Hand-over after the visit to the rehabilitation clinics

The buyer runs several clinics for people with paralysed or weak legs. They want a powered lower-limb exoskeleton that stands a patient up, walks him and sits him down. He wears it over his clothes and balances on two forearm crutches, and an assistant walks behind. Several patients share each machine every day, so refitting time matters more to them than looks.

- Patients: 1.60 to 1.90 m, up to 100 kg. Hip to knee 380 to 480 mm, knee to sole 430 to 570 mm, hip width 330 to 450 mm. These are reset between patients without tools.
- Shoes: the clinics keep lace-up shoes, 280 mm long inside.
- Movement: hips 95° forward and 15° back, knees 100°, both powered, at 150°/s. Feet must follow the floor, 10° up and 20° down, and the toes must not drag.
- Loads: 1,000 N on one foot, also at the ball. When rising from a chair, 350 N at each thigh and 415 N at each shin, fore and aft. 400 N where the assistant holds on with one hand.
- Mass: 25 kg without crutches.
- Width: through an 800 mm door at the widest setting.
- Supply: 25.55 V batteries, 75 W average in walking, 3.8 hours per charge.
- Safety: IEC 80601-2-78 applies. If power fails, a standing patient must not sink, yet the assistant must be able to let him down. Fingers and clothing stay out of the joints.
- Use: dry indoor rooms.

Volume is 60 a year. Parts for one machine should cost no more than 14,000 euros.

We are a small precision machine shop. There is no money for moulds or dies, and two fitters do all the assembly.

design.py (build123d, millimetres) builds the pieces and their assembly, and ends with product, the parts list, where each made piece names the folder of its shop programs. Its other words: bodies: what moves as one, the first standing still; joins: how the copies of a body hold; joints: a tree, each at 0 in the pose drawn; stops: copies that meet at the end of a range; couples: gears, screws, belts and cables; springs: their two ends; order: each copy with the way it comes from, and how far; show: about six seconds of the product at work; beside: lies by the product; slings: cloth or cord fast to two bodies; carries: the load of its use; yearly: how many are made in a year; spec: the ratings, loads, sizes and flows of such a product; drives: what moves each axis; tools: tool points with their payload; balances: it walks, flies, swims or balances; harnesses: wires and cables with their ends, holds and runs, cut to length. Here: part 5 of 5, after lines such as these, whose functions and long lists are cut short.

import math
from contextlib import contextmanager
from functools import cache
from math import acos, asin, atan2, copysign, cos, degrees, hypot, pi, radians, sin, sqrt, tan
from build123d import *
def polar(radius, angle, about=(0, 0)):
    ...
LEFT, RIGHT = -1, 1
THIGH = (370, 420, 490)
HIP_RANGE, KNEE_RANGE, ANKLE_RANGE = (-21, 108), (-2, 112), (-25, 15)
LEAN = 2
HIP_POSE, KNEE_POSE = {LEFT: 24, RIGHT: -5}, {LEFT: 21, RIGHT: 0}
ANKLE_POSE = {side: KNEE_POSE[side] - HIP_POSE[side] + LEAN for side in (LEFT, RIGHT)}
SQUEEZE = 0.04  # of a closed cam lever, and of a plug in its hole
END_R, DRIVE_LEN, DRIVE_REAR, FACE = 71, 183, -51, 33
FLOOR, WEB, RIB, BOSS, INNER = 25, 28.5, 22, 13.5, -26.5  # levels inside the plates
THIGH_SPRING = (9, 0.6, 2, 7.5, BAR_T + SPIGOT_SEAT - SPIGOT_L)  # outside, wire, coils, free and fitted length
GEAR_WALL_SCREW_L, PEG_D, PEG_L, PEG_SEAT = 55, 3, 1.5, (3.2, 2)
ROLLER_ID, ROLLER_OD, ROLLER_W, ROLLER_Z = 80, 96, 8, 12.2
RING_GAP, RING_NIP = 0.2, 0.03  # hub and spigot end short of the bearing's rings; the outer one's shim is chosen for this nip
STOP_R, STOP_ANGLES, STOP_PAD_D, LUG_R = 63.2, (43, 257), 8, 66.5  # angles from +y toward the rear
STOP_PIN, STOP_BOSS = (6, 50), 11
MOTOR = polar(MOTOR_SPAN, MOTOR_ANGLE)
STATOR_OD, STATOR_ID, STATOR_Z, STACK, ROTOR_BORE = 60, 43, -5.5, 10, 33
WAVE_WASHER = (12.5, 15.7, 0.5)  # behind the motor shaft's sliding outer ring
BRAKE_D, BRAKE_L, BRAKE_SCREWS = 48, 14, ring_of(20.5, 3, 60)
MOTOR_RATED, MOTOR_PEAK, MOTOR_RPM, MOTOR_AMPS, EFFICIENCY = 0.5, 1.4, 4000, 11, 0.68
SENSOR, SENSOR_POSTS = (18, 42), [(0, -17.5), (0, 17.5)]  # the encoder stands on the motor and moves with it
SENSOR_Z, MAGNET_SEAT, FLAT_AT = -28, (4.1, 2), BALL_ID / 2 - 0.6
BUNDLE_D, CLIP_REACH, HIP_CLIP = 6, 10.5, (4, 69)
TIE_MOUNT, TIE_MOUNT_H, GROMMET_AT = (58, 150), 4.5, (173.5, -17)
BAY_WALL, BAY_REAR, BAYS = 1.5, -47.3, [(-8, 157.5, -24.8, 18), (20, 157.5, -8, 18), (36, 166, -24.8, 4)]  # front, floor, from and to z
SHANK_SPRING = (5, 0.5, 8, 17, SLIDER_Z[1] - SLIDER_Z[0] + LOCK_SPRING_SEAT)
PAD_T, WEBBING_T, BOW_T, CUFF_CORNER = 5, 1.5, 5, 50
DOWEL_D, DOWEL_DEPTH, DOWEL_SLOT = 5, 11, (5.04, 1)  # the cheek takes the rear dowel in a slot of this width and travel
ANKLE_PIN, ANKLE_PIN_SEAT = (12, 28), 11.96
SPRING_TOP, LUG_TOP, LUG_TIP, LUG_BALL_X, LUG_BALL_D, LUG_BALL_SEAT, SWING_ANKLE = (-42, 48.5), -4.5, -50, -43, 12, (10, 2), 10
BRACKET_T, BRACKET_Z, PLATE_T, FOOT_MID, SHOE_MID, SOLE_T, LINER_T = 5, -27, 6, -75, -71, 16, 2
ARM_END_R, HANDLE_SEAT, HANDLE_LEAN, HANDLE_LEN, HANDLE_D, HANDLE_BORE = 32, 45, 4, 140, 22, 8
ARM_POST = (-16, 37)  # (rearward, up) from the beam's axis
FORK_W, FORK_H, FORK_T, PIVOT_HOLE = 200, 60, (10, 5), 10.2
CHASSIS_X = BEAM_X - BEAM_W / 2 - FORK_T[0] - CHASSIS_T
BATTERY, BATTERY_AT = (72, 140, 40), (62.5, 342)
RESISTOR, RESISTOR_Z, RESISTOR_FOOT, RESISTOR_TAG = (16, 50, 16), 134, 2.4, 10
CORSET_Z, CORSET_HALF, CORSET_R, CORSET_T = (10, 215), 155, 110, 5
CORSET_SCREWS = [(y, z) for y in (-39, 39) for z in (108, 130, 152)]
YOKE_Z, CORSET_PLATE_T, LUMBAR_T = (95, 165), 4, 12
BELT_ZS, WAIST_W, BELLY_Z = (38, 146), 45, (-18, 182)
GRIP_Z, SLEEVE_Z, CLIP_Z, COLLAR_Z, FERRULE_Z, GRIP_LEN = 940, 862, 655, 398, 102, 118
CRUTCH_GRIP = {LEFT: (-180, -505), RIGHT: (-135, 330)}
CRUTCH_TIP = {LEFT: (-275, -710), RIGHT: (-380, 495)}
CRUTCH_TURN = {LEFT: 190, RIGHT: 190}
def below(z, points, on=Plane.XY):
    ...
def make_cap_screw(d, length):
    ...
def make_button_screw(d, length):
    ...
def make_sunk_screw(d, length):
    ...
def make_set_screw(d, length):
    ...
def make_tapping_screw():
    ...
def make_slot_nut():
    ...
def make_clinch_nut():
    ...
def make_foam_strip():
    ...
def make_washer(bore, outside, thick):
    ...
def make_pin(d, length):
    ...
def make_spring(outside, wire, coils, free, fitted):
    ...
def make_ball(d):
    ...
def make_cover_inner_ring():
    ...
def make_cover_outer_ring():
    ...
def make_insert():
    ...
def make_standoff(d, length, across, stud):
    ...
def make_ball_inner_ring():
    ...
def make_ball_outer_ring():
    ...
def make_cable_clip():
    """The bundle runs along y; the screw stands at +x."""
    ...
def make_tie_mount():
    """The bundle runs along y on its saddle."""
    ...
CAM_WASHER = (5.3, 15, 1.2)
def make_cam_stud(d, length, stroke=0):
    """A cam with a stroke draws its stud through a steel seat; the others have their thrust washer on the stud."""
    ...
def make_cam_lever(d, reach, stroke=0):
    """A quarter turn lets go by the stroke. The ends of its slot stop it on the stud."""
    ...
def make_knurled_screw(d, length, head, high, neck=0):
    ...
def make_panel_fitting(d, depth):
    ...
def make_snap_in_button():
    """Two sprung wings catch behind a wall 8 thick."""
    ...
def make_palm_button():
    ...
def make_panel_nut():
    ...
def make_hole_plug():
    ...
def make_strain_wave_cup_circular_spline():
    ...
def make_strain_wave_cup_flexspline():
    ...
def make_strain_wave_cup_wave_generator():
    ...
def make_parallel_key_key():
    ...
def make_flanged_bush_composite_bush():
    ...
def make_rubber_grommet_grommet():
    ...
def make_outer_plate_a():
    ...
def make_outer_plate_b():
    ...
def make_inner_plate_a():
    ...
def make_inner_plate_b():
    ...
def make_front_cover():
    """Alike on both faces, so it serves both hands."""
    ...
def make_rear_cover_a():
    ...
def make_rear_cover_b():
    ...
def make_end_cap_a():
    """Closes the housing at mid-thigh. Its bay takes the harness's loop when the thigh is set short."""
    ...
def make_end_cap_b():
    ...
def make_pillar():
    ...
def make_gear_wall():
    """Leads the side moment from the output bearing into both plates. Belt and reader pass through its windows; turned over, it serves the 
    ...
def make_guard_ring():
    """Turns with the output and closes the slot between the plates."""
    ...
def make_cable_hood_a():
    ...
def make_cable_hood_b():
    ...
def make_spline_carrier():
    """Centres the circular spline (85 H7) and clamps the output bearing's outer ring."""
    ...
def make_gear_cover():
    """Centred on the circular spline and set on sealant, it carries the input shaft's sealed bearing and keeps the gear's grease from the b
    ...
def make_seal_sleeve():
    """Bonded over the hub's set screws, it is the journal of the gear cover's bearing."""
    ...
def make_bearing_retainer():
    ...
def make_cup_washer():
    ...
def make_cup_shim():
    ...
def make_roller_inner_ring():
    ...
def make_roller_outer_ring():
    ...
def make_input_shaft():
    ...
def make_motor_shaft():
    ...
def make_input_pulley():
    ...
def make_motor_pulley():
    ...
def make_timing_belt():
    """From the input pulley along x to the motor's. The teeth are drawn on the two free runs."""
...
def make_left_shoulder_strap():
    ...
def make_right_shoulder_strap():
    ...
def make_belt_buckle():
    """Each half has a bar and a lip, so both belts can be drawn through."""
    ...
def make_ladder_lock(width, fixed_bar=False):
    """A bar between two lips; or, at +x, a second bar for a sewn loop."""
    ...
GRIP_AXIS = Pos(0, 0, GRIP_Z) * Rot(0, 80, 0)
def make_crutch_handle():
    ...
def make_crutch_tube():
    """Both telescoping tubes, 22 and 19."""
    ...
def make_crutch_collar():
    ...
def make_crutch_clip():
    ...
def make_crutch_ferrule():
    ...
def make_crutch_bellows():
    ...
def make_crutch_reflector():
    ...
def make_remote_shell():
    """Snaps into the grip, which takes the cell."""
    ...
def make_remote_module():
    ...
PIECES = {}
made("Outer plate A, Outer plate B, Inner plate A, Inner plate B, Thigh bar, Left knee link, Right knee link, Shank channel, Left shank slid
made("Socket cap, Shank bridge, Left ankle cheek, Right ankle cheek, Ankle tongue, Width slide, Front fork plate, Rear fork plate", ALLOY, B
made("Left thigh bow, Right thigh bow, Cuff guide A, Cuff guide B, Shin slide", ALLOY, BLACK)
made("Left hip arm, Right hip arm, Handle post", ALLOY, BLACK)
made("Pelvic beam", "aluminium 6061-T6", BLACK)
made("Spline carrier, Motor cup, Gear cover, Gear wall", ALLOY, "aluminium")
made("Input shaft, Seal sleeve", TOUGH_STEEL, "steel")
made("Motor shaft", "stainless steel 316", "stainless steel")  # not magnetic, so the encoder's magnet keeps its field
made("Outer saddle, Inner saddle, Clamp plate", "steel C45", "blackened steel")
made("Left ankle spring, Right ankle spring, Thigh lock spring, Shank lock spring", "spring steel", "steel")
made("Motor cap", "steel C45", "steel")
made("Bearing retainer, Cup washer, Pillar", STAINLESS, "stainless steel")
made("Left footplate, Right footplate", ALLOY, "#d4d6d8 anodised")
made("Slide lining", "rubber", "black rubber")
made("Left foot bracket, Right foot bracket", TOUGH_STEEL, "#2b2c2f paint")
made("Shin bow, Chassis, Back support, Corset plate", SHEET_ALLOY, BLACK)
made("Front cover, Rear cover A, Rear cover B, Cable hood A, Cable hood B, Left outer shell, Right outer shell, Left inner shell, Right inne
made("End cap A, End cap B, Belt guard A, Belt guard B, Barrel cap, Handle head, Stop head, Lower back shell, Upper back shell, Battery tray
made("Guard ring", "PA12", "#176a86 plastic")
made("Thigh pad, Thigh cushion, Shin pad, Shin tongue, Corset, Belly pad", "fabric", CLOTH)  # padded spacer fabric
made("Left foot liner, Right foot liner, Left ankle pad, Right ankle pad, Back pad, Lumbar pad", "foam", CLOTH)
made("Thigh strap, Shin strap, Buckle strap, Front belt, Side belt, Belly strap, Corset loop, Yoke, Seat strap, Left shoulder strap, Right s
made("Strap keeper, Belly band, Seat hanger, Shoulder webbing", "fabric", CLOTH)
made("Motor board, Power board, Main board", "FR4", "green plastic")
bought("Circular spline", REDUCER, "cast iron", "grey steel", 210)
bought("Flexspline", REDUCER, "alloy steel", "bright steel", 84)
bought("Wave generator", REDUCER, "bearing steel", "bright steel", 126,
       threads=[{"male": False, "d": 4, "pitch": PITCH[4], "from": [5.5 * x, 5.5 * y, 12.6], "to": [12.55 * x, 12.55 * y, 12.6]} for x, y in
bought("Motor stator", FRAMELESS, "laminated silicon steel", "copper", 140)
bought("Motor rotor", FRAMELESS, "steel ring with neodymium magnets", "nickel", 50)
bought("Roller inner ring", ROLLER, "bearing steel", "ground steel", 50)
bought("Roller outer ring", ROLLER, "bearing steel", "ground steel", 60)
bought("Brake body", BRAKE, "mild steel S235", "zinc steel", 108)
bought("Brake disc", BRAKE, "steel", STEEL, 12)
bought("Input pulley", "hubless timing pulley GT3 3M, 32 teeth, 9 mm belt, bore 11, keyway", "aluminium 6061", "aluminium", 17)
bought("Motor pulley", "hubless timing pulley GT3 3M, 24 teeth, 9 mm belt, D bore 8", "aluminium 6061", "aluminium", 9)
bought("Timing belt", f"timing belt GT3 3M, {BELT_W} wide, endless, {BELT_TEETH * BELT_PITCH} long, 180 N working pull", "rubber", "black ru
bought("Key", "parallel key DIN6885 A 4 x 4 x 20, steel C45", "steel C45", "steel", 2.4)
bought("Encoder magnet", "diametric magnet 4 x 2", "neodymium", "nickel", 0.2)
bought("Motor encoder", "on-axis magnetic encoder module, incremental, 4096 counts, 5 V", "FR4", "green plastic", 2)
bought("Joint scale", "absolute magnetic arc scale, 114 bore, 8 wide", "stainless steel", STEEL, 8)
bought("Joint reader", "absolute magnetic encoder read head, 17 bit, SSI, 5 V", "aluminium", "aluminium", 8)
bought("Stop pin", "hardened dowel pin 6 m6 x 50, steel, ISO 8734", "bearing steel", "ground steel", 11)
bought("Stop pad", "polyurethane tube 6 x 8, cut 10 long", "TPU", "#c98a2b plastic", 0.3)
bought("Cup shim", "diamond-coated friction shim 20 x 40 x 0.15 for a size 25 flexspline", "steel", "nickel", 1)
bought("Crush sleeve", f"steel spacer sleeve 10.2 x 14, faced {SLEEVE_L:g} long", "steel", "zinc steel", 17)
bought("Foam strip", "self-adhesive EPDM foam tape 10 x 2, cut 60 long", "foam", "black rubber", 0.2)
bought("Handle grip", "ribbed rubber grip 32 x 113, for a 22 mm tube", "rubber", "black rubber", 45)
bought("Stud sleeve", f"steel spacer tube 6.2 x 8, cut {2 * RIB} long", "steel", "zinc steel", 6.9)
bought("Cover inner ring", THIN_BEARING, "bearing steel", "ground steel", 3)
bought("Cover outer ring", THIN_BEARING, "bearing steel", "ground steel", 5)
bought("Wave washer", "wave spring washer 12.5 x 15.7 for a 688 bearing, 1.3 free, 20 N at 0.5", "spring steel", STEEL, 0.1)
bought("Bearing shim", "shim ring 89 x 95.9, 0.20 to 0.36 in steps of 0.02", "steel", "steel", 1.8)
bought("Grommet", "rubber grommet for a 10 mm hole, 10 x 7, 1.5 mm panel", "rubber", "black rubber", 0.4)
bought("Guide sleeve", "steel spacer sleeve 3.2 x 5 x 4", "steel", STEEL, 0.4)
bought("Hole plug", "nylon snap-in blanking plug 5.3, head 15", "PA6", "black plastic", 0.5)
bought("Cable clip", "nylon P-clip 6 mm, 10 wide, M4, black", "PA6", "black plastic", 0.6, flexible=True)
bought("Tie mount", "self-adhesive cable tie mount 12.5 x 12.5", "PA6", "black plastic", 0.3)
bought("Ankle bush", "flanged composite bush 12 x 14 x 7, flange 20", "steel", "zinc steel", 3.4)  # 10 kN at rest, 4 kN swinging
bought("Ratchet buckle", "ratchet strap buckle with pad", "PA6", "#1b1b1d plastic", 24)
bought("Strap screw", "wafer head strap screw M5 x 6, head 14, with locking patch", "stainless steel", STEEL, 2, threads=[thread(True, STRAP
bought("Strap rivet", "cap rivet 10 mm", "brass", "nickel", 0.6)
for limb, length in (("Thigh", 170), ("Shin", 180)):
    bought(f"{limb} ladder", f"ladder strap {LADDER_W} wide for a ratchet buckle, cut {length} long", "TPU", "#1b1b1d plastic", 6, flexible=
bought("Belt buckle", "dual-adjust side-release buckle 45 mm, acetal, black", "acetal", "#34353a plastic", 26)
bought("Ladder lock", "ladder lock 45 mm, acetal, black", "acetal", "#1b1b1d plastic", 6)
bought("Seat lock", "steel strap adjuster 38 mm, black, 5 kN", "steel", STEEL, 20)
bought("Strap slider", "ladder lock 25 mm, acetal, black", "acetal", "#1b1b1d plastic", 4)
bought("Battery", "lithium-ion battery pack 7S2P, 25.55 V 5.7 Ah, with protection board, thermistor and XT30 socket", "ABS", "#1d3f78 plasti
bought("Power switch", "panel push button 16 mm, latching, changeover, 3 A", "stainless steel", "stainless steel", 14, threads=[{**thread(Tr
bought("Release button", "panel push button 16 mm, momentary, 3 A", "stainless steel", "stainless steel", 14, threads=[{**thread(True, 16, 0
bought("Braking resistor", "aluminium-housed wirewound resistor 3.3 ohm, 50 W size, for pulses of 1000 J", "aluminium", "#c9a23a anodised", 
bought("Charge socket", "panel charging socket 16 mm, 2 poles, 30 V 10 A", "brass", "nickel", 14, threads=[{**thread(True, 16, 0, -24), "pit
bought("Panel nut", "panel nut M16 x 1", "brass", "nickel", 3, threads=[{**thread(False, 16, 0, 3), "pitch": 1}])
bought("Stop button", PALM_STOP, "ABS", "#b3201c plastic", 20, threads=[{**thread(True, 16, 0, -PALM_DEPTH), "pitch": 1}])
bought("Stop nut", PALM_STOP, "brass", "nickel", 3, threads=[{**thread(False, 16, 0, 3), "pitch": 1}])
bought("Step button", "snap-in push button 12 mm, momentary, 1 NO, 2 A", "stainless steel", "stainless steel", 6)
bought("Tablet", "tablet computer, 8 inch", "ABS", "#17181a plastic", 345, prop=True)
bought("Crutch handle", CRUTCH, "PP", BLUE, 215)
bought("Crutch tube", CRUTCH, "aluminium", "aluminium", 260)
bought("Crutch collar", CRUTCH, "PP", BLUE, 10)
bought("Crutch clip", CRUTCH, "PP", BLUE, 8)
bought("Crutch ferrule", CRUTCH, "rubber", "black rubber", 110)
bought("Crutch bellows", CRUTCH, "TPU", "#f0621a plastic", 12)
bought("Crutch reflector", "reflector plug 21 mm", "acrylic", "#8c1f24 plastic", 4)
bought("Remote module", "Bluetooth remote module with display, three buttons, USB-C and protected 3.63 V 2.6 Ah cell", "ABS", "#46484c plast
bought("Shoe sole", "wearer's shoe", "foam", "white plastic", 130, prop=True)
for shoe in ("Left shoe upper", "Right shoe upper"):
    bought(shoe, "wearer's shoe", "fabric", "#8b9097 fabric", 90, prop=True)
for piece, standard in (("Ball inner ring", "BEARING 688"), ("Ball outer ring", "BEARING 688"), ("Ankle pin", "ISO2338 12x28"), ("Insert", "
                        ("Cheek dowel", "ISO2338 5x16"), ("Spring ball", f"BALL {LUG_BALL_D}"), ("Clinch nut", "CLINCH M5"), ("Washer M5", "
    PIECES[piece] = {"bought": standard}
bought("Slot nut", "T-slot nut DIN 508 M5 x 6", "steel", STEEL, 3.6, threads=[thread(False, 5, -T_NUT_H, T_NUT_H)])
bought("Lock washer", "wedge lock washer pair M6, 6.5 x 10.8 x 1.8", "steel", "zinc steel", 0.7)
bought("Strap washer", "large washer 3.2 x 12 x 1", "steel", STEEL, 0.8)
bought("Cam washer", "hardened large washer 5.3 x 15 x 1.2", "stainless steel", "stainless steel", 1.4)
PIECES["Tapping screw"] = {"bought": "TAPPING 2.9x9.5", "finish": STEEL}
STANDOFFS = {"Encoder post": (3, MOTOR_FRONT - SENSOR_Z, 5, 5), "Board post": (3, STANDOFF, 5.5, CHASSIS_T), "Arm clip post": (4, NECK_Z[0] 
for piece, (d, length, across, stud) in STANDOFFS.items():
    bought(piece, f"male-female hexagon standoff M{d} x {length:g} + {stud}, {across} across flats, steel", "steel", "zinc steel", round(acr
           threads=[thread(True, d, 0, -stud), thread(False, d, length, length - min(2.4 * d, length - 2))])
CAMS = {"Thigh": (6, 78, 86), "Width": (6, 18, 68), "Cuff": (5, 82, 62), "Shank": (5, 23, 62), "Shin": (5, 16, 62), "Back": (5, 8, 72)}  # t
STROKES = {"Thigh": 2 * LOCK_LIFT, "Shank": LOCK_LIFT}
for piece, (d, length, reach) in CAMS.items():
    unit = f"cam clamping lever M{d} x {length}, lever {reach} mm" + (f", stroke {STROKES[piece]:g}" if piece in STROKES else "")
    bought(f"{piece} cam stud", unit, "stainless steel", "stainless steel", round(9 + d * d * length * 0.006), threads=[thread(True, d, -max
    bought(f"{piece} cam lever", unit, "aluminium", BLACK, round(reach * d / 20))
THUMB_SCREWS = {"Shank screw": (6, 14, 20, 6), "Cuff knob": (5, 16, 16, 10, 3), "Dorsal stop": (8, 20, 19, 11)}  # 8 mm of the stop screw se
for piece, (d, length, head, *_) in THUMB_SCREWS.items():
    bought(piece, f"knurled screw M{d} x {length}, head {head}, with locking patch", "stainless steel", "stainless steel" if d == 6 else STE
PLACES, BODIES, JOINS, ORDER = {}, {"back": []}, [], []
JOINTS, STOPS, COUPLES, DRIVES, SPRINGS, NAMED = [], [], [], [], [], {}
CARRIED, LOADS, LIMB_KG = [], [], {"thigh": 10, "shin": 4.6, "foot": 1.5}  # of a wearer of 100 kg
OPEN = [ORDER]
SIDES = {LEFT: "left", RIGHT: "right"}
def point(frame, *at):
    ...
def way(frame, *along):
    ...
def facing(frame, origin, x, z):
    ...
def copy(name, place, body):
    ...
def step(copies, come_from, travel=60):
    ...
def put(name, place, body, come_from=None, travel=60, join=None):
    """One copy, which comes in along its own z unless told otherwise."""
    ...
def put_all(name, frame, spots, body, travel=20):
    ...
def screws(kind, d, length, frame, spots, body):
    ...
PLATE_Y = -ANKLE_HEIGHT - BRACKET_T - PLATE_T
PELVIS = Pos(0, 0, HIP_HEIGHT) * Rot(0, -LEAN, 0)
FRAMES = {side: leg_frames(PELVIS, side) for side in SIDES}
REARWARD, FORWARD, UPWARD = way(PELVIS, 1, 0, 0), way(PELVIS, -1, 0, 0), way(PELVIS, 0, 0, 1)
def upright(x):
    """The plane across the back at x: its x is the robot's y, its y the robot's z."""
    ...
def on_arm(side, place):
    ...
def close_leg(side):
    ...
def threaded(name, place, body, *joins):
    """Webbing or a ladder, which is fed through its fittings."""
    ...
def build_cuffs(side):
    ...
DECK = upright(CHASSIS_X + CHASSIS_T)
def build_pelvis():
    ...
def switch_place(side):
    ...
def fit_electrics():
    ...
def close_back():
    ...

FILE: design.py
def fit_textiles(support):
    put("Back pad", upright(SUPPORT_FACE - BACK_PAD_T), "back support", FORWARD, 30, (support, "glue"))
    corset = put("Corset", facing(PELVIS, (CHASSIS_X, 0, 0), (0, -1, 0), (-1, 0, 0)), "back", FORWARD, 300)
    yoke = put("Yoke", facing(PELVIS, (CHASSIS_X - CORSET_T, 0, 0), (0, -1, 0), (-1, 0, 0)), "back", UPWARD, 40, (corset, "sew"))
    inside = upright(CHASSIS_X - CORSET_T - WEBBING_T - CORSET_PLATE_T)
    plate = put("Corset plate", inside, "back", FORWARD)
    screws("Sunk", 4, 20, inside, below(0, CORSET_SCREWS), "back")
    put("Lumbar pad", inside * Pos(0, 0, -LUMBAR_T), "back", FORWARD, 30, (plate, "glue"))
    flank, (c, s) = CHASSIS_X - CORSET_R, polar(1, SEAT_SLANT)
    seat, locks = facing(PELVIS, (flank - WING_FLAT / 2 + SEAT_DROP * s, 0, CORSET_Z[0] + 20 - SEAT_DROP * c), (0, 1, 0), (-s, 0, c)), []
    for side in SIDES:
        locks.append((put("Seat lock", facing(seat, (side * SEAT_HALF, 0, SEAT_LOCK), (0, 0, 1), (side, 0, 0)), "back", way(seat, -side, 0, 0), 15), "tie"))
        threaded("Seat hanger", facing(seat, (side * (SEAT_HALF + SEAT_INSET + WEBBING_T), 0, HANGER_TOP), (0, 0, -1), (-side, 0, 0)), "back", (yoke, "sew"), locks[-1])
    threaded("Seat strap", seat, "back", *locks)
    belly = put("Belly pad", facing(PELVIS, (BELLY_X, 0, sum(BELLY_Z) / 2), (0, 1, 0), (1, 0, 0)), "back", FORWARD)
    band_across = put("Belly band", upright(BELLY_X - WEBBING_T) * Pos(0, sum(BELT_ZS) / 2), "back", FORWARD, 15, (belly, "sew"))
    c, s = polar(1, WING_ANGLE)
    for z in BELT_ZS:
        for side in SIDES:
            put("Belt buckle", facing(PELVIS, (WING_START[0], side * WING_START[1], z), (-c, -side * s, 0), (-s, side * c, 0)), "back", travel=15)
            threaded("Side belt", facing(PELVIS, (flank, side * (CORSET_HALF + WEBBING_T), z), (-1, 0, 0), (0, -side, 0)), "back", (corset, "sew"))
            put("Ladder lock", facing(PELVIS, (BELLY_X, side * BELLY_HALF, z), (0, 1, 0), (-1, 0, 0)), "back", travel=15, join=(belly, "sew"))
        front = threaded("Front belt", facing(PELVIS, (BELLY_X - WEBBING_T, 0, z), (0, 1, 0), (1, 0, 0)), "back", (belly, "sew"))
    for side, name in SIDES.items():
        down = lambda z: facing(PELVIS, (BELLY_X - WEBBING_T, side * BELLY_STRAP_Y, z), (0, 0, -1), (-1, 0, 0))
        slider = put("Strap slider", down(sum(BELT_ZS) / 2), "back", travel=15, join=(band_across, "sew"))
        threaded("Belly strap", down(BELLY_STRAP_Z[1]), "back", (front, "sew"))
        for middle, radius, angle in (((flank, CORSET_HALF - CORSET_R), CORSET_R, 68), ((flank - WING_FLAT, CORSET_HALF - WING_R), WING_R, 100)):
            (x, y), (c, s) = polar(radius - 0.4, angle, middle), polar(1, angle)
            put("Corset loop", facing(PELVIS, (x, side * y, CORSET_Z[1] - 20), (-s, side * c, 0), (c, side * s, 0)), "back", travel=10, join=(corset, "sew"))
        c, s = polar(1, SHOULDER_SPLAY)
        strap = put(f"{name.title()} shoulder strap", facing(PELVIS, (SUPPORT_FACE, side * SHOULDER_ROOT[0], SHOULDER_ROOT[1]), (0, side * s, c), (-1, 0, 0)), "back support", UPWARD)
        x, z, lean = SHOULDER_SLIDER
        place = facing(PELVIS, (x, side * CORSET_HALF, z), (-sin(radians(lean)), 0, cos(radians(lean))), (0, side, 0))
        slider = put("Strap slider", place, "back", travel=15, join=(strap, "sew"))  # round its upper lip
        threaded("Shoulder webbing", place * Pos(-SHOULDER_LAP, 0, WEBBING_T) * Rot(180, 0, 0), "back", (corset, "sew"), (slider, "tie"))
    put_all("Strap washer", upright(SUPPORT_FACE), below(-SHOULDER_T, SHOULDER_SCREWS), "back support")
    screws("Button", 3, 8, upright(SUPPORT_FACE), below(-SHOULDER_T - 1, SHOULDER_SCREWS), "back support")


def crutch_place(side):
    reach = Vector(*CRUTCH_GRIP[side]) - Vector(*CRUTCH_TIP[side])
    up = (reach + Vector(0, 0, sqrt(GRIP_Z**2 - reach.length**2))).normalized()
    ahead = Vector(*polar(1, CRUTCH_TURN[side]))
    return Plane((*CRUTCH_TIP[side], max(19 * reach.length / GRIP_Z, 22 * reach.length / GRIP_Z - 3 * up.Z)), ahead - up * ahead.dot(up), up).location


def hand_over(side):
    s, place = SIDES[side], crutch_place(side)
    sole = copy("Shoe sole", facing(FRAMES[side]["foot"], (0, PLATE_Y - SOLE_T * (side == LEFT), SHOE_MID), (side, 0, 0), (0, -side, 0)), f"{s} foot")
    upper = copy(f"{s.title()} shoe upper", facing(FRAMES[side]["foot"], (0, PLATE_Y, SHOE_MID), (side, 0, 0), (0, 1, 0)), f"{s} foot")
    OPEN[-1].append({"put": [sole, upper], "in_place": "opened"})  # unlaced and pulled on
    parts = step([copy(f"Crutch {part}", place, "back") for part in ("tube", "handle", "collar", "clip", "ferrule", "bellows")], [0, side, 0])
    end = place * GRIP_AXIS * Pos(0, 0, GRIP_LEN)
    parts = parts + [put("Remote shell" if side == LEFT else "Crutch reflector", end, "back", travel=30, join=(parts[1], "snap" if side == LEFT else "press"))]
    return parts + ([put("Remote module", end, "back", travel=120, join=(parts[-1], "glue"))] if side == LEFT else [])


build_pelvis()
fit_electrics()
for leg in SIDES:
    close_leg(leg)
for leg in SIDES:
    build_cuffs(leg)
fit_textiles(close_back())
CRUTCHES = [part for leg in SIDES for part in hand_over(leg)]


# ======== Wiring
# Rails: PACK     two 25.55 V 5.7 Ah packs, 15 A fuse each; charged at 29.4 V 7 A through the socket, a 10 A fuse and a diode each
#        +24V     behind a soft-starting switch for each pack, which the power switch turns on and the charger turns off; a 15 A fuse for each leg.
#                 A leg draws 1.1 A on average in walking and 12 A in rising; the drives limit it to 14 A, and their phases to 11 A, or 31 A for 2 s
#        RUN      +24V through a 2 A fuse and the stop button: all gate drivers and brakes, 1.3 A to lift the brakes and 0.4 A to hold them at half voltage.
#                 Without it the bridges are off and the brakes shut. The button's second contact tells the main board, which stops the drives too
#        DUMP     above 31.6 V the chopper puts the braking resistor on +24V: 9.5 A, for what the packs don't take when the wearer sits down
#        RELEASE  from the packs through a 2 A fuse, the power switch's off contact and the sunk button in the back, 1.2 A. It is dead while the robot is on.
#                 While the button is held the brakes are open and the motors shorted, so the legs fold slowly
#        +5V      1 A converters, on the power board for the main board and on each motor board for its sensors
# In each drive the motor board serves motor (J3), Hall sensors (J4), motor encoder (J5), joint encoder (J6) and brake (J7).
# The leg harness takes +24V, RUN, RELEASE and CAN to the hip's board and has a plug for the handle's button; the thigh harness goes on to the knee's.

HARNESSES, LEG_AMPS = [], 14
BUS = [("+24V", 1, 1, "AWG18 PTFE red", LEG_AMPS / 2), ("+24V", 2, 2, "AWG18 PTFE red", LEG_AMPS / 2), ("GND", 7, 5, "AWG18 PTFE black", LEG_AMPS / 2), ("GND", 8, 6, "AWG18 PTFE black", LEG_AMPS / 2),
       ("RUN", 3, 3, "AWG24 PTFE orange", 0.7), ("RELEASE", 9, 7, "AWG24 PTFE blue", 0.6)]  # net, power board's pin, motor board's pin
CAN = [("CANH", 4, 4, "yellow"), ("CANL", 10, 8, "green")]
BUTTONS = {LEFT: [("STEP", 5, 0.01), ("GND", 11, 0.01)], RIGHT: [("STOP_FEED", 5, 1.3), ("RUN", 11, 1.3), ("RUN", 6, 0.01), ("STOP_SENSE", 12, 0.01)]}  # net, power board's pin, amps
HEAVY_CONTACTS = {"amps": 8.5, "mm2": 0.83}  # Micro-Fit's contacts for AWG18

def can_pair(start, end, column):
    return {"kind": "2x0.2 twisted pair flex", "d": 2.2, "from": start, "to": end, "cores": [[row[0], str(row[column]), str(row[2]), row[3], 0.05] for row in CAN]}


def socket(board, ref, **more):
    return {"board": board, "ref": ref, **more}


def terminal(on, by, frame, at, out, row, **more):
    return {"on": on, "by": by, "at": point(frame, *at), "out": way(frame, *out), "row": way(frame, *row), **more}


def lead(name, after, start, end, length, points, wires, cover=None):
    """A harness of one run; its wires are (net, size, amps), pin to like pin."""
    via = ["a", length, *points, "b"]
    HARNESSES.append({"name": name, "after": after, "ends": {"a": start, "b": end}, "runs": [{"via": via, "cover": cover} if cover else via],
                      "wires": [[net, f"a.{k}", f"b.{k}", size, amps] for k, (net, size, amps) in enumerate(wires, 1)]})


def sensor_wires(*signals):
    return [(net, f"AWG28 PTFE {colour}", 0.1) for net, colour in zip(("+5V", "GND", *signals), ("red", "black", "yellow", "green", "blue"))]


def wire_drive(name):
    d = NAMED[name]
    frame, hand, (mx, my) = d["frame"], d["hand"], MOTOR
    brake_way = 35 if hand > 0 else -12
    leads = {
        "motor": ("J3", "stator", (mx + 24, my - 2.6 * hand, STATOR_Z - 5.7), (0, 0, -1), (0, hand, 0), 2.3,
                  [(f"PHASE_{p}", f"AWG16 PTFE {colour}", MOTOR_AMPS) for p, colour in zip("UVW", ("red", "white", "black"))]),
        "Hall": ("J4", "stator", (mx + 24.4, my + 4.6 * hand, STATOR_Z - 5.7), (0, 0, -1), (1, 0, 0), 0.9, sensor_wires("HALL_U", "HALL_V", "HALL_W")),
        "brake": ("J7", "brake", (*polar(BRAKE_D / 2, brake_way, MOTOR), 17), (*polar(1, brake_way), 0), (*polar(1, brake_way + 90), 0), 1,
                  [(net, "AWG26 PTFE blue", 0.3) for net in ("BRAKE_FEED", "BRAKE")]),
        "joint encoder": ("J6", "reader", (*polar(67.2, 86), 23.3), (*polar(1, 86), 0), (*polar(1, -4), 0), 0.9, sensor_wires("SSI_CLOCK", "SSI_DATA")),
        "motor encoder": ("J5", "encoder", (mx + 6.5, my + SENSOR_POSTS[1][1], SENSOR_Z + 1.5), (1, 0, 1), (0, 1, 0), 0.9, sensor_wires("ENC_A", "ENC_B")),
    }
    for kind, (ref, unit, *geometry, pitch, wires) in leads.items():
        length, *points = LEAD_WAYS[kind][hand < 0]
        start = terminal(d[unit], "lead", frame, *((hand * x, y, z) for x, y, z in geometry), pitch=pitch)
        lead(f"{name} {kind}".capitalize(), d["pillars"][0], start, socket(d["board"], ref), length,
             [point(frame, hand * x, y, z) for x, y, z in points], wires, None if kind == "motor" else "twisted")


# free length and way of each lead, for hand A and hand B
LEAD_WAYS = {
    "motor": [(38, (21, 110, -19)), (38, (21, 115, -19))],
    "Hall": [(70, (14, 121, -19), (24, 146, -8)), (55, (17, 95, -19), (30, 89, -8))],
    "brake": [(60, (20, 134, 14), (24, 154, 0)), (55, (24, 98, 12), (28, 92, -3))],
    "joint encoder": [(72, (5, 76, 18), (7, 77, 0), (28, 84, -5)), (141, (5, 75, 18), (6, 75, 0), (42, 96, -8), (44, 140, -4))],
    "motor encoder": [(110, (18, 127, -16), (42, 120, -14), (42, 95, -8)), (75, (16, 130, -17), (22, 150, -10))],
}


def bus_ports(name):
    """The bus socket at the drive's open end, and the one near its axis."""
    d = NAMED[name]
    return [socket(d["board"], ref, keyed="alike and in parallel", fitted_in_place=True, **HEAVY_CONTACTS) for ref in ("J2", "J1")[::d["hand"]]]


def wire_thigh(s):
    holds, ways = {}, {}
    for key in ("hip", "knee"):
        d = NAMED[f"{s} {key}"]
        holds[f"{key} tie"] = {"tie": d["mount"], "at": point(d["tie"], 0, 0, TIE_MOUNT_H + BUNDLE_D / 2), "along": way(d["tie"], 0, 1, 0)}
        holds[f"{key} grommet"] = {"by": d["grommet"], "at": point(d["gland"], 0, 0, -BAY_WALL / 2), "along": way(d["gland"], 0, 0, 1)}
        ways[key] = point(d["frame"], d["hand"] * 55, 92, -15)
    hip = NAMED[f"{s} hip"]
    via = ["hip", 90, ways["hip"], "hip tie", 37, "hip grommet", 176, point(hip["frame"], -30 * hip["hand"], THIGH[1] / 2, -4), "knee grommet", 37, "knee tie", 90, ways["knee"], "knee"]
    HARNESSES.append({"name": f"{s.title()} thigh", "after": f"@{s} knee end cap", "ends": {key: bus_ports(f"{s} {key}")[1] for key in ways}, "holds": holds, "runs": [{"via": via, "cover": "braid"}],
                      "wires": [[net, f"hip.{pin}", f"knee.{pin}", size, amps] for net, _, pin, size, amps in BUS], "cables": [can_pair("hip", "knee", 2)]})


def handle_plug(side, out, mate):
    """Half of the plug pair in the barrel, by which a handle's button is changed."""
    place = on_arm(side, AT_HANDLE * Pos(4, WIRE_GROOVE[0], -50))
    return {"body": f"{SIDES[side]} hip arm", "by": f"JST SM {len(BUTTONS[side])}", "at": point(place, 0, 0, 0), "out": way(place, 0, 0, out), "row": way(place, 1, 0, 0),
            "mates": f"{SIDES[side].title()} {mate}", "fitted_in_place": True}


def wire_handle(side):
    arm, handle = NAMED[f"{SIDES[side]} hip arm"], lambda *at: point(on_arm(side, AT_HANDLE * Pos(*at)), 0, 0, 0)
    points = [handle(0, WIRE_GROOVE[0], -14), handle(0, 29, WIRE_GROOVE[1] - 1.8), handle(0, HANDLE_WIRE_R, 0), point(arm["foot"], 0, 0, 0), point(arm["foot"], 0, 0, HANDLE_LEN)]
    lead(f"{SIDES[side].title()} handle", arm["fixed"], handle_plug(side, 1, "leg.handle"), terminal(arm["button"], "lead", arm["nose"], (0, 0, -arm["deep"]), (0, 0, -1), (0, 1, 0), pitch=1.5), 235, points,
         [(net, "AWG26 PTFE white", amps) for net, _, amps in BUTTONS[side]], "twisted")


def wire_leg(side):
    s, hip = SIDES[side], FRAMES[side]["hip"]
    arm, barrel = NAMED[f"{s} hip arm"], lambda *at: point(on_arm(side, AT_BARREL * Pos(*at)), 0, 0, 0)
    holds = {key: {"by": clip, "at": point(place, 0, 0, BUNDLE_D / 2 + 1.2), "along": way(place, 0, 1, 0)} for key, (clip, place) in zip(("back", "arm", "thigh"), NAMED[f"{s} clips"])}
    holds["post"] = {"tie": arm["post"], "at": barrel(ARM_POST[0] - 7.2, ARM_POST[1], -60), "along": way(hip, 0, 0, 1)}
    ends = {"power": socket("Power board-1", "J3" if side == LEFT else "J4", keyed="each reaches only its own side", fitted_in_place=True, **HEAVY_CONTACTS),
            "hip": bus_ports(f"{s} hip")[0], "handle": handle_plug(side, -1, "handle.a")}
    trunk = ["power", 31, "back", 205, point(PELVIS, 185, side * 70, 118), "post", 120, barrel(-48, 12, -28), "arm", 157, point(hip, -side * 8, -4, -FACE - 4),
             "thigh", 160, *(point(hip, -side * x, y, z) for x, y, z in ((0, 128, -FACE - 4), (0, 151, -27), (24, 161, -17))), "hip"]
    branch = ["post", 65, barrel(-10, 38, -84), "handle"]
    wires = [[f"LEG_{s.upper()}>{net}" if net == "+24V" else net, f"power.{a}", f"hip.{b}", size, amps] for net, a, b, size, amps in BUS]
    wires += [[net, f"power.{pin}", f"handle.{k}", "AWG26 PTFE white", amps] for k, (net, pin, amps) in enumerate(BUTTONS[side], 1)]
    HARNESSES.append({"name": f"{s.title()} leg", "after": holds["thigh"]["by"], "ends": ends, "holds": holds, "runs": [{"via": trunk, "cover": "braid"}, branch], "wires": wires,
                      "cables": [can_pair("power", "hip", 1)]})


def wire_back():
    power, deck = "Power board-1", lambda *at: point(DECK, *at)
    for k, (side, s) in enumerate(SIDES.items(), 1):
        pack = terminal(f"Battery-{k}", "XT30", DECK, (side * BATTERY_AT[0], BATTERY_AT[1] - BATTERY[1] / 2, 27), (0, -1, 0), (1, 0, 0))
        lead(f"{s.title()} battery", f"Battery tray-{k}", pack, socket(power, f"J{k}"), 95, [deck(side * 72, 232, 42), deck(side * 52, 236, 54)],
             [("GND", "AWG16 silicone black", 12), (f"PACK_{s.upper()}", "AWG16 silicone red", 12)])
    tags = lambda name, side, pitch=6: terminal(name, "solder", switch_place(side), (0, 0, -24), (0, 0, -1), (1, 0, 0), pitch=pitch)
    lead("Power switch", "Panel nut-2", tags("Power switch-1", RIGHT, 4), socket(power, "J6"), 80, [deck(68, 205, 34)],
         [("STANDBY", "AWG24 PTFE red", 1.2), ("SWITCH", "AWG24 PTFE orange", 0.02), ("OFF", "AWG24 PTFE blue", 1.2)], "twisted")
    release = terminal("Release button-1", "solder", PELVIS * RELEASE_PLACE, (0, 0, -24), (0, 0, -1), (1, 0, 0), pitch=6)
    lead("Brake release", "Panel nut-2", release, socket(power, "J8"), 150, [deck(-25, 178, 34), deck(-62, 205, 30)], [(net, "AWG24 PTFE blue", 1.2) for net in ("OFF", "RELEASE")], "twisted")
    reach = RESISTOR[1] / 2 + RESISTOR_TAG - 2
    ends = {key: terminal("Braking resistor-1", "solder", DECK, (0, RESISTOR_Z + end * reach, RESISTOR[2] / 2 + 0.5), (0, 0, 1), (1, 0, 0)) for key, end in (("upper", 1), ("lower", -1))}
    HARNESSES.append({"name": "Braking resistor", "after": "Panel nut-1", "ends": {**ends, "power": socket(power, "J9")},
                      "runs": [["power", 60, deck(-6, 186, 44), "upper"], ["power", 150, deck(14, 186, 40), deck(16, 125, 28), "lower"]],
                      "wires": [["DUMP", "power.1", "upper.1", "AWG18 silicone black", 5], ["+24V", "power.2", "lower.1", "AWG18 silicone red", 5]]})
    HARNESSES.append({"name": "Charger", "after": "Panel nut-1", "ends": {"a": tags("Charge socket-1", LEFT), "b": socket(power, "J5")}, "runs": [{"via": ["a", 105, deck(-45, 205, 46), "b"], "cover": "sleeve"}],
                      "wires": [[net, f"a.{tag}", f"b.{2 * tag - k}", f"AWG20 PTFE {colour}", 3.5] for tag, net, colour in ((1, "CHARGE", "red"), (2, "GND", "black")) for k in (0, 1)]})
    colours = zip(("+5V", "GND", "CANH", "CANL", "STEP", "RUN_SENSE", "VOLTS", "AMPS"), ("red", "black", "yellow", "green", "white", "orange", "blue", "grey"))
    lead("Main board", "Main board-1", socket(power, "J7"), socket("Main board-1", "J1"), 65, [deck(0, 268, 36)], [(net, f"AWG26 PTFE {colour}", 0.5) for net, colour in colours], "braid")


for leg, leg_name in SIDES.items():
    wire_drive(f"{leg_name} hip")
    wire_drive(f"{leg_name} knee")
    wire_thigh(leg_name)
    wire_handle(leg)
    wire_leg(leg)
wire_back()


def gait(left, right):
    """Hip and knee angles of both legs as a move. A foot follows the floor, or its spring holds it up."""
    move = {}
    for (side, s), (hip, knee) in zip(SIDES.items(), (left, right)):
        ankle = min(max(knee - hip + LEAN, ANKLE_RANGE[0] + 1), SWING_ANKLE)
        move.update({f"{s} hip": hip - HIP_POSE[side], f"{s} knee": knee - KNEE_POSE[side], f"{s} ankle": ankle - ANKLE_POSE[side]})
    return move


STEPS = [((19, 3), (-12, 1)), ((2, 0), (30, 58)), ((-2, 0), (46, 66)), ((-12, 1), (19, 3)), ((30, 58), (2, 0)), ((46, 66), (-2, 0)), tuple((HIP_POSE[s], KNEE_POSE[s]) for s in SIDES)]

if __name__ == "__main__":
    assembly = Compound(children=[
        *[place * make_chassis() for place in PLACES["Chassis"]],  # Chassis
        *[place * make_clinch_nut() for place in PLACES["Clinch nut"]],  # Clinch nut
        *[place * make_front_fork_plate() for place in PLACES["Front fork plate"]],  # Front fork plate
        *[place * make_button_screw(6, 12) for place in PLACES["Button screw M6x12"]],  # Button screw M6x12
        *[place * make_pelvic_beam() for place in PLACES["Pelvic beam"]],  # Pelvic beam
        *[place * make_washer(PIVOT_HOLE, 14, SLEEVE_L) for place in PLACES["Crush sleeve"]],  # Crush sleeve
        *[place * make_rear_fork_plate() for place in PLACES["Rear fork plate"]],  # Rear fork plate
        *[place * make_cap_screw(10, 55) for place in PLACES["Cap screw M10x55"]],  # Cap screw M10x55
        *[place * make_outer_plate_a() for place in PLACES["Outer plate A"]],  # Outer plate A
        *[place * make_washer(5.3, 10, 1) for place in PLACES["Washer M5"]],  # Washer M5
        *[place * make_button_screw(5, 8) for place in PLACES["Button screw M5x8"]],  # Button screw M5x8
        *[place * make_button_screw(3, 6) for place in PLACES["Button screw M3x6"]],  # Button screw M3x6
        *[place * make_ball_inner_ring() for place in PLACES["Ball inner ring"]],  # Ball inner ring
        *[place * make_ball_outer_ring() for place in PLACES["Ball outer ring"]],  # Ball outer ring
        *[place * make_left_hip_arm() for place in PLACES["Left hip arm"]],  # Left hip arm
        *[place * make_roller_inner_ring() for place in PLACES["Roller inner ring"]],  # Roller inner ring
        *[place * make_roller_outer_ring() for place in PLACES["Roller outer ring"]],  # Roller outer ring
        *[place * make_joint_scale() for place in PLACES["Joint scale"]],  # Joint scale
        *[place * make_bearing_retainer() for place in PLACES["Bearing retainer"]],  # Bearing retainer
        *[place * make_sunk_screw(3, 8) for place in PLACES["Sunk screw M3x8"]],  # Sunk screw M3x8
        *[place * make_washer(89, ROLLER_OD - 0.1, RING_GAP + RING_NIP) for place in PLACES["Bearing shim"]],  # Bearing shim
        *[place * make_spline_carrier() for place in PLACES["Spline carrier"]],  # Spline carrier
        *[place * make_cap_screw(4, 16) for place in PLACES["Cap screw M4x16"]],  # Cap screw M4x16
        *[place * make_cup_shim() for place in PLACES["Cup shim"]],  # Cup shim
        *[place * make_strain_wave_cup_flexspline() for place in PLACES["Flexspline"]],  # Flexspline
        *[place * make_cup_washer() for place in PLACES["Cup washer"]],  # Cup washer
        *[place * make_cap_screw(4, 14) for place in PLACES["Cap screw M4x14"]],  # Cap screw M4x14
        *[place * make_strain_wave_cup_circular_spline() for place in PLACES["Circular spline"]],  # Circular spline
        *[place * make_input_shaft() for place in PLACES["Input shaft"]],  # Input shaft
        *[place * make_parallel_key_key() for place in PLACES["Key"]],  # Key
        *[place * make_strain_wave_cup_wave_generator() for place in PLACES["Wave generator"]],  # Wave generator
        *[place * make_set_screw(4, 6) for place in PLACES["Set screw M4x6"]],  # Set screw M4x6
        *[place * make_seal_sleeve() for place in PLACES["Seal sleeve"]],  # Seal sleeve
        *[place * make_gear_cover() for place in PLACES["Gear cover"]],  # Gear cover
        *[place * make_cover_inner_ring() for place in PLACES["Cover inner ring"]],  # Cover inner ring
        *[place * make_cover_outer_ring() for place in PLACES["Cover outer ring"]],  # Cover outer ring
        *[place * make_cap_screw(4, 18) for place in PLACES["Cap screw M4x18"]],  # Cap screw M4x18
        *[place * make_input_pulley() for place in PLACES["Input pulley"]],  # Input pulley
        *[place * make_pin(STOP_PIN[0] + 0.01, STOP_PIN[1]) for place in PLACES["Stop pin"]],  # Stop pin
        *[place * make_washer(STOP_PIN[0] - 2 * SQUEEZE, STOP_PAD_D, 10) for place in PLACES["Stop pad"]],  # Stop pad
        *[place * make_joint_reader() for place in PLACES["Joint reader"]],  # Joint reader
        *[place * make_cap_screw(3, 16) for place in PLACES["Cap screw M3x16"]],  # Cap screw M3x16
        *[place * make_guard_ring() for place in PLACES["Guard ring"]],  # Guard ring
        *[place * make_gear_wall() for place in PLACES["Gear wall"]],  # Gear wall
        *[place * make_sunk_screw(4, GEAR_WALL_SCREW_L) for place in PLACES["Sunk screw M4x55"]],  # Sunk screw M4x55
        *[place * make_motor_board() for place in PLACES["Motor board"]],  # Motor board
        *[place * make_motor_cup() for place in PLACES["Motor cup"]],  # Motor cup
        *[place * make_motor_shaft() for place in PLACES["Motor shaft"]],  # Motor shaft
        *[place * make_motor_stator() for place in PLACES["Motor stator"]],  # Motor stator
        *[place * make_motor_rotor() for place in PLACES["Motor rotor"]],  # Motor rotor
        *[place * make_washer(*WAVE_WASHER) for place in PLACES["Wave washer"]],  # Wave washer
        *[place * make_motor_cap() for place in PLACES["Motor cap"]],  # Motor cap
        *[place * make_brake_body() for place in PLACES["Brake body"]],  # Brake body
        *[place * make_brake_disc() for place in PLACES["Brake disc"]],  # Brake disc
        *[place * make_cap_screw(3, 10) for place in PLACES["Cap screw M3x10"]],  # Cap screw M3x10
        *[place * make_motor_pulley() for place in PLACES["Motor pulley"]],  # Motor pulley
        *[place * make_encoder_magnet() for place in PLACES["Encoder magnet"]],  # Encoder magnet
        *[place * make_standoff(*STANDOFFS["Encoder post"]) for place in PLACES["Encoder post"]],  # Encoder post
        *[place * make_timing_belt() for place in PLACES["Timing belt"]],  # Timing belt
        *[place * make_motor_encoder() for place in PLACES["Motor encoder"]],  # Motor encoder
        *[place * make_pillar() for place in PLACES["Pillar"]],  # Pillar
        *[place * make_washer(6.2, 8, 2 * RIB) for place in PLACES["Stud sleeve"]],  # Stud sleeve
        *[place * make_inner_plate_a() for place in PLACES["Inner plate A"]],  # Inner plate A
        *[place * make_belt_guard_a() for place in PLACES["Belt guard A"]],  # Belt guard A
        *[place * make_button_screw(3, 8) for place in PLACES["Button screw M3x8"]],  # Button screw M3x8
        *[place * make_tie_mount() for place in PLACES["Tie mount"]],  # Tie mount
        *[place * make_sunk_screw(5, 60) for place in PLACES["Sunk screw M5x60"]],  # Sunk screw M5x60
        *[place * make_outer_plate_b() for place in PLACES["Outer plate B"]],  # Outer plate B
        *[place * make_left_knee_link() for place in PLACES["Left knee link"]],  # Left knee link
        *[place * make_inner_plate_b() for place in PLACES["Inner plate B"]],  # Inner plate B
        *[place * make_belt_guard_b() for place in PLACES["Belt guard B"]],  # Belt guard B
        *[place * make_thigh_bar() for place in PLACES["Thigh bar"]],  # Thigh bar
        *[place * make_sunk_screw(4, 12) for place in PLACES["Sunk screw M4x12"]],  # Sunk screw M4x12
        *[place * make_spring(*THIGH_SPRING) for place in PLACES["Thigh lock spring"]],  # Thigh lock spring
        *[place * make_inner_saddle() for place in PLACES["Inner saddle"]],  # Inner saddle
        *[place * make_outer_saddle() for place in PLACES["Outer saddle"]],  # Outer saddle
        *[place * make_cam_stud(*CAMS["Thigh"][:2], STROKES["Thigh"]) for place in PLACES["Thigh cam stud"]],  # Thigh cam stud
        *[place * make_cam_lever(*CAMS["Thigh"][::2], STROKES["Thigh"]) for place in PLACES["Thigh cam lever"]],  # Thigh cam lever
        *[place * make_shank_channel() for place in PLACES["Shank channel"]],  # Shank channel
        *[place * make_left_shank_slider() for place in PLACES["Left shank slider"]],  # Left shank slider
        *[place * make_flanged_bush_composite_bush() for place in PLACES["Ankle bush"]],  # Ankle bush
        *[place * make_pin(DOWEL_D + 0.01, 16) for place in PLACES["Cheek dowel"]],  # Cheek dowel
        *[place * make_ankle_tongue() for place in PLACES["Ankle tongue"]],  # Ankle tongue
        *[place * make_pin(ANKLE_PIN[0] - 0.01, ANKLE_PIN[1]) for place in PLACES["Ankle pin"]],  # Ankle pin
        *[place * make_ball(LUG_BALL_D) for place in PLACES["Spring ball"]],  # Spring ball
        *[place * make_spring(*ankle_spring(LEFT)) for place in PLACES["Left ankle spring"]],  # Left ankle spring
        *[place * make_left_ankle_cheek() for place in PLACES["Left ankle cheek"]],  # Left ankle cheek
        *[place * make_sunk_screw(5, 30) for place in PLACES["Sunk screw M5x30"]],  # Sunk screw M5x30
        *[place * make_knurled_screw(*THUMB_SCREWS["Dorsal stop"]) for place in PLACES["Dorsal stop"]],  # Dorsal stop
        *[place * make_spring(*SHANK_SPRING) for place in PLACES["Shank lock spring"]],  # Shank lock spring
        *[place * make_clamp_plate() for place in PLACES["Clamp plate"]],  # Clamp plate
        *[place * make_shank_bridge() for place in PLACES["Shank bridge"]],  # Shank bridge
        *[place * make_sunk_screw(5, 14) for place in PLACES["Sunk screw M5x14"]],  # Sunk screw M5x14
        *[place * make_washer(*CAM_WASHER) for place in PLACES["Cam washer"]],  # Cam washer
        *[place * make_cam_stud(*CAMS["Shank"][:2], STROKES["Shank"]) for place in PLACES["Shank cam stud"]],  # Shank cam stud
        *[place * make_cam_lever(*CAMS["Shank"][::2], STROKES["Shank"]) for place in PLACES["Shank cam lever"]],  # Shank cam lever
        *[place * make_left_foot_bracket() for place in PLACES["Left foot bracket"]],  # Left foot bracket
        *[place * make_left_footplate() for place in PLACES["Left footplate"]],  # Left footplate
        *[place * make_right_footplate() for place in PLACES["Right footplate"]],  # Right footplate
        *[place * make_sunk_screw(4, 10) for place in PLACES["Sunk screw M4x10"]],  # Sunk screw M4x10
        *[place * make_left_insole() for place in PLACES["Left insole"]],  # Left insole
        *[place * make_right_insole() for place in PLACES["Right insole"]],  # Right insole
        *[place * make_left_foot_liner() for place in PLACES["Left foot liner"]],  # Left foot liner
        *[place * make_right_foot_liner() for place in PLACES["Right foot liner"]],  # Right foot liner
        *[place * make_left_ankle_pad() for place in PLACES["Left ankle pad"]],  # Left ankle pad
        *[place * make_right_ankle_pad() for place in PLACES["Right ankle pad"]],  # Right ankle pad
        *[place * make_button_screw(8, 16) for place in PLACES["Button screw M8x16"]],  # Button screw M8x16
        *[place * make_button_screw(5, 14) for place in PLACES["Button screw M5x14"]],  # Button screw M5x14
        *[place * make_set_screw(6, 25) for place in PLACES["Set screw M6x25"]],  # Set screw M6x25
        *[place * make_washer(6.5, 10.8, 1.8) for place in PLACES["Lock washer"]],  # Lock washer
        *[place * make_knurled_screw(*THUMB_SCREWS["Shank screw"]) for place in PLACES["Shank screw"]],  # Shank screw
        *[place * make_set_screw(5, 16) for place in PLACES["Set screw M5x16"]],  # Set screw M5x16
        *[place * make_socket_cap() for place in PLACES["Socket cap"]],  # Socket cap
        *[place * make_sunk_screw(6, 25) for place in PLACES["Sunk screw M6x25"]],  # Sunk screw M6x25
        *[place * make_standoff(*STANDOFFS["Arm clip post"]) for place in PLACES["Arm clip post"]],  # Arm clip post
        *[place * make_standoff(*STANDOFFS["Tie post"]) for place in PLACES["Tie post"]],  # Tie post
        *[place * make_handle_post() for place in PLACES["Handle post"]],  # Handle post
        *[place * make_handle_grip() for place in PLACES["Handle grip"]],  # Handle grip
        *[place * make_handle_head() for place in PLACES["Handle head"]],  # Handle head
        *[place * make_snap_in_button() for place in PLACES["Step button"]],  # Step button
        *[place * make_width_slide() for place in PLACES["Width slide"]],  # Width slide
        *[place * make_cap_screw(6, 20) for place in PLACES["Cap screw M6x20"]],  # Cap screw M6x20
        *[place * make_left_inner_shell() for place in PLACES["Left inner shell"]],  # Left inner shell
        *[place * make_left_outer_shell() for place in PLACES["Left outer shell"]],  # Left outer shell
        *[place * make_barrel_cap() for place in PLACES["Barrel cap"]],  # Barrel cap
        *[place * make_tapping_screw() for place in PLACES["Tapping screw"]],  # Tapping screw
        *[place * make_cam_stud(*CAMS["Width"][:2]) for place in PLACES["Width cam stud"]],  # Width cam stud
        *[place * make_cam_lever(*CAMS["Width"][::2]) for place in PLACES["Width cam lever"]],  # Width cam lever
        *[place * make_right_hip_arm() for place in PLACES["Right hip arm"]],  # Right hip arm
        *[place * make_right_knee_link() for place in PLACES["Right knee link"]],  # Right knee link
        *[place * make_right_shank_slider() for place in PLACES["Right shank slider"]],  # Right shank slider
        *[place * make_spring(*ankle_spring(RIGHT)) for place in PLACES["Right ankle spring"]],  # Right ankle spring
        *[place * make_right_ankle_cheek() for place in PLACES["Right ankle cheek"]],  # Right ankle cheek
        *[place * make_right_foot_bracket() for place in PLACES["Right foot bracket"]],  # Right foot bracket
        *[place * make_stop_head() for place in PLACES["Stop head"]],  # Stop head
        *[place * make_palm_button() for place in PLACES["Stop button"]],  # Stop button
        *[place * make_panel_nut() for place in PLACES["Stop nut"]],  # Stop nut
        *[place * make_right_inner_shell() for place in PLACES["Right inner shell"]],  # Right inner shell
        *[place * make_right_outer_shell() for place in PLACES["Right outer shell"]],  # Right outer shell
        *[place * make_standoff(*STANDOFFS["Board post"]) for place in PLACES["Board post"]],  # Board post
        *[place * make_power_board() for place in PLACES["Power board"]],  # Power board
        *[place * make_main_board() for place in PLACES["Main board"]],  # Main board
        *[place * make_braking_resistor() for place in PLACES["Braking resistor"]],  # Braking resistor
        *[place * make_button_screw(3, 5) for place in PLACES["Button screw M3x5"]],  # Button screw M3x5
        *[place * make_battery() for place in PLACES["Battery"]],  # Battery
        *[place * make_battery_tray() for place in PLACES["Battery tray"]],  # Battery tray
        *[place * make_foam_strip() for place in PLACES["Foam strip"]],  # Foam strip
        *[place * make_panel_fitting(16, 24) for place in PLACES["Charge socket"]],  # Charge socket
        *[place * make_panel_nut() for place in PLACES["Panel nut"]],  # Panel nut
        *[place * make_cable_clip() for place in PLACES["Cable clip"]],  # Cable clip
        *[place * make_button_screw(4, 8) for place in PLACES["Button screw M4x8"]],  # Button screw M4x8
        *[place * make_panel_fitting(16, 24) for place in PLACES["Power switch"]],  # Power switch
        *[place * make_end_cap_a() for place in PLACES["End cap A"]],  # End cap A
        *[place * make_insert() for place in PLACES["Insert"]],  # Insert
        *[place * make_rubber_grommet_grommet() for place in PLACES["Grommet"]],  # Grommet
        *[place * make_sunk_screw(3, 10) for place in PLACES["Sunk screw M3x10"]],  # Sunk screw M3x10
        *[place * make_end_cap_b() for place in PLACES["End cap B"]],  # End cap B
        *[place * make_rear_cover_a() for place in PLACES["Rear cover A"]],  # Rear cover A
        *[place * make_front_cover() for place in PLACES["Front cover"]],  # Front cover
        *[place * make_rear_cover_b() for place in PLACES["Rear cover B"]],  # Rear cover B
        *[place * make_cable_hood_a() for place in PLACES["Cable hood A"]],  # Cable hood A
        *[place * make_sunk_screw(3, 16) for place in PLACES["Sunk screw M3x16"]],  # Sunk screw M3x16
        *[place * make_hole_plug() for place in PLACES["Hole plug"]],  # Hole plug
        *[place * make_left_arm_lid() for place in PLACES["Left arm lid"]],  # Left arm lid
        *[place * make_button_screw(4, 40) for place in PLACES["Button screw M4x40"]],  # Button screw M4x40
        *[place * make_cable_hood_b() for place in PLACES["Cable hood B"]],  # Cable hood B
        *[place * make_right_arm_lid() for place in PLACES["Right arm lid"]],  # Right arm lid
        *[place * make_cuff_guide_a() for place in PLACES["Cuff guide A"]],  # Cuff guide A
        *[place * make_cuff_guide_b() for place in PLACES["Cuff guide B"]],  # Cuff guide B
        *[place * make_sunk_screw(3, 14) for place in PLACES["Sunk screw M3x14"]],  # Sunk screw M3x14
        *[place * make_left_thigh_bow() for place in PLACES["Left thigh bow"]],  # Left thigh bow
        *[place * make_thigh_pad() for place in PLACES["Thigh pad"]],  # Thigh pad
        *[place * make_ratchet_buckle() for place in PLACES["Ratchet buckle"]],  # Ratchet buckle
        *[place * make_thigh_strap() for place in PLACES["Thigh strap"]],  # Thigh strap
        *[place * make_strap_screw() for place in PLACES["Strap screw"]],  # Strap screw
        *[place * make_strap_keeper() for place in PLACES["Strap keeper"]],  # Strap keeper
        *[place * make_ladder(*LADDERS["Thigh"]) for place in PLACES["Thigh ladder"]],  # Thigh ladder
        *[place * make_slot_nut() for place in PLACES["Slot nut"]],  # Slot nut
        *[place * make_cam_stud(*CAMS["Cuff"][:2]) for place in PLACES["Cuff cam stud"]],  # Cuff cam stud
        *[place * make_cam_lever(*CAMS["Cuff"][::2]) for place in PLACES["Cuff cam lever"]],  # Cuff cam lever
        *[place * make_thigh_cushion() for place in PLACES["Thigh cushion"]],  # Thigh cushion
        *[place * make_slide_lining() for place in PLACES["Slide lining"]],  # Slide lining
        *[place * make_shin_bow() for place in PLACES["Shin bow"]],  # Shin bow
        *[place * make_shin_pad() for place in PLACES["Shin pad"]],  # Shin pad
        *[place * make_shin_tongue() for place in PLACES["Shin tongue"]],  # Shin tongue
        *[place * make_shin_strap() for place in PLACES["Shin strap"]],  # Shin strap
        *[place * make_ladder(*LADDERS["Shin"]) for place in PLACES["Shin ladder"]],  # Shin ladder
        *[place * make_buckle_strap() for place in PLACES["Buckle strap"]],  # Buckle strap
        *[place * make_strap_rivet() for place in PLACES["Strap rivet"]],  # Strap rivet
        *[place * make_shin_slide() for place in PLACES["Shin slide"]],  # Shin slide
        *[place * make_cam_stud(*CAMS["Shin"][:2]) for place in PLACES["Shin cam stud"]],  # Shin cam stud
        *[place * make_cam_lever(*CAMS["Shin"][::2]) for place in PLACES["Shin cam lever"]],  # Shin cam lever
        *[place * make_knurled_screw(*THUMB_SCREWS["Cuff knob"]) for place in PLACES["Cuff knob"]],  # Cuff knob
        *[place * make_right_thigh_bow() for place in PLACES["Right thigh bow"]],  # Right thigh bow
        *[place * make_back_support() for place in PLACES["Back support"]],  # Back support
        *[place * make_cam_stud(*CAMS["Back"][:2]) for place in PLACES["Back cam stud"]],  # Back cam stud
        *[place * make_cam_lever(*CAMS["Back"][::2]) for place in PLACES["Back cam lever"]],  # Back cam lever
        *[place * make_washer(3.2, 5, 4) for place in PLACES["Guide sleeve"]],  # Guide sleeve

        *[place * make_washer(3.2, 12, 1) for place in PLACES["Strap washer"]],  # Strap washer
        *[place * make_lower_back_shell() for place in PLACES["Lower back shell"]],  # Lower back shell
        *[place * make_panel_fitting(16, 24) for place in PLACES["Release button"]],  # Release button
        *[place * make_upper_back_shell() for place in PLACES["Upper back shell"]],  # Upper back shell
        *[place * make_tablet_holder() for place in PLACES["Tablet holder"]],  # Tablet holder
        *[place * make_tablet() for place in PLACES["Tablet"]],  # Tablet
        *[place * make_back_pad() for place in PLACES["Back pad"]],  # Back pad
        *[place * make_corset() for place in PLACES["Corset"]],  # Corset
        *[place * make_yoke() for place in PLACES["Yoke"]],  # Yoke
        *[place * make_corset_plate() for place in PLACES["Corset plate"]],  # Corset plate
        *[place * make_sunk_screw(4, 20) for place in PLACES["Sunk screw M4x20"]],  # Sunk screw M4x20
        *[place * make_lumbar_pad() for place in PLACES["Lumbar pad"]],  # Lumbar pad
        *[place * make_seat_strap() for place in PLACES["Seat strap"]],  # Seat strap
        *[place * make_ladder_lock(SEAT_W, True) for place in PLACES["Seat lock"]],  # Seat lock
        *[place * make_seat_hanger() for place in PLACES["Seat hanger"]],  # Seat hanger
        *[place * make_belly_band() for place in PLACES["Belly band"]],  # Belly band
        *[place * make_shoulder_webbing() for place in PLACES["Shoulder webbing"]],  # Shoulder webbing
        *[place * make_belly_pad() for place in PLACES["Belly pad"]],  # Belly pad
        *[place * make_front_belt() for place in PLACES["Front belt"]],  # Front belt
        *[place * make_side_belt() for place in PLACES["Side belt"]],  # Side belt
        *[place * make_belt_buckle() for place in PLACES["Belt buckle"]],  # Belt buckle
        *[place * make_ladder_lock(WAIST_W) for place in PLACES["Ladder lock"]],  # Ladder lock
        *[place * make_belly_strap() for place in PLACES["Belly strap"]],  # Belly strap
        *[place * make_ladder_lock(NARROW_W) for place in PLACES["Strap slider"]],  # Strap slider
        *[place * make_corset_loop() for place in PLACES["Corset loop"]],  # Corset loop
        *[place * make_left_shoulder_strap() for place in PLACES["Left shoulder strap"]],  # Left shoulder strap
        *[place * make_right_shoulder_strap() for place in PLACES["Right shoulder strap"]],  # Right shoulder strap
        *[place * make_shoe_sole() for place in PLACES["Shoe sole"]],  # Shoe sole
        *[place * make_left_shoe_upper() for place in PLACES["Left shoe upper"]],  # Left shoe upper
        *[place * make_crutch_tube() for place in PLACES["Crutch tube"]],  # Crutch tube
        *[place * make_crutch_handle() for place in PLACES["Crutch handle"]],  # Crutch handle
        *[place * make_crutch_collar() for place in PLACES["Crutch collar"]],  # Crutch collar
        *[place * make_crutch_clip() for place in PLACES["Crutch clip"]],  # Crutch clip
        *[place * make_crutch_ferrule() for place in PLACES["Crutch ferrule"]],  # Crutch ferrule
        *[place * make_crutch_bellows() for place in PLACES["Crutch bellows"]],  # Crutch bellows
        *[place * make_remote_shell() for place in PLACES["Remote shell"]],  # Remote shell
        *[place * make_remote_module() for place in PLACES["Remote module"]],  # Remote module
        *[place * make_right_shoe_upper() for place in PLACES["Right shoe upper"]],  # Right shoe upper
        *[place * make_crutch_reflector() for place in PLACES["Crutch reflector"]],  # Crutch reflector
    ])

product = {
    "name": "ExoAtlet II lower limb rehabilitation exoskeleton",
    "yearly": 60,
    "pieces": PIECES,
    "bodies": BODIES,
    "joins": JOINS,
    "joints": JOINTS,
    "stops": STOPS,
    "couples": COUPLES,
    "drives": DRIVES,
    "springs": SPRINGS,
    "slings": [[f"{s.title()} shoulder strap-1", "back support", "back"] for s in SIDES.values()],
    "harnesses": HARNESSES,
    "order": ORDER,
    "tools": CARRIED,
    "balances": True,  # it walks, and the wearer balances it on the crutches
    "beside": CRUTCHES,
    "show": [{"move": gait(*legs), "seconds": 0.9} for legs in STEPS],
    "carries": [{"on": [NAMED[f"{s} footplate"] for s in SIDES.values()], "newtons": 1000}],
    "spec": {"grams": 25000 + 2 * 615,
             "volts": 25.55, "watts": 75, "run_hours": 3.8,  # the mean draw is an estimate: legs 56 W, brakes and gate drivers 10, boards 9
             "loads": LOADS},
}
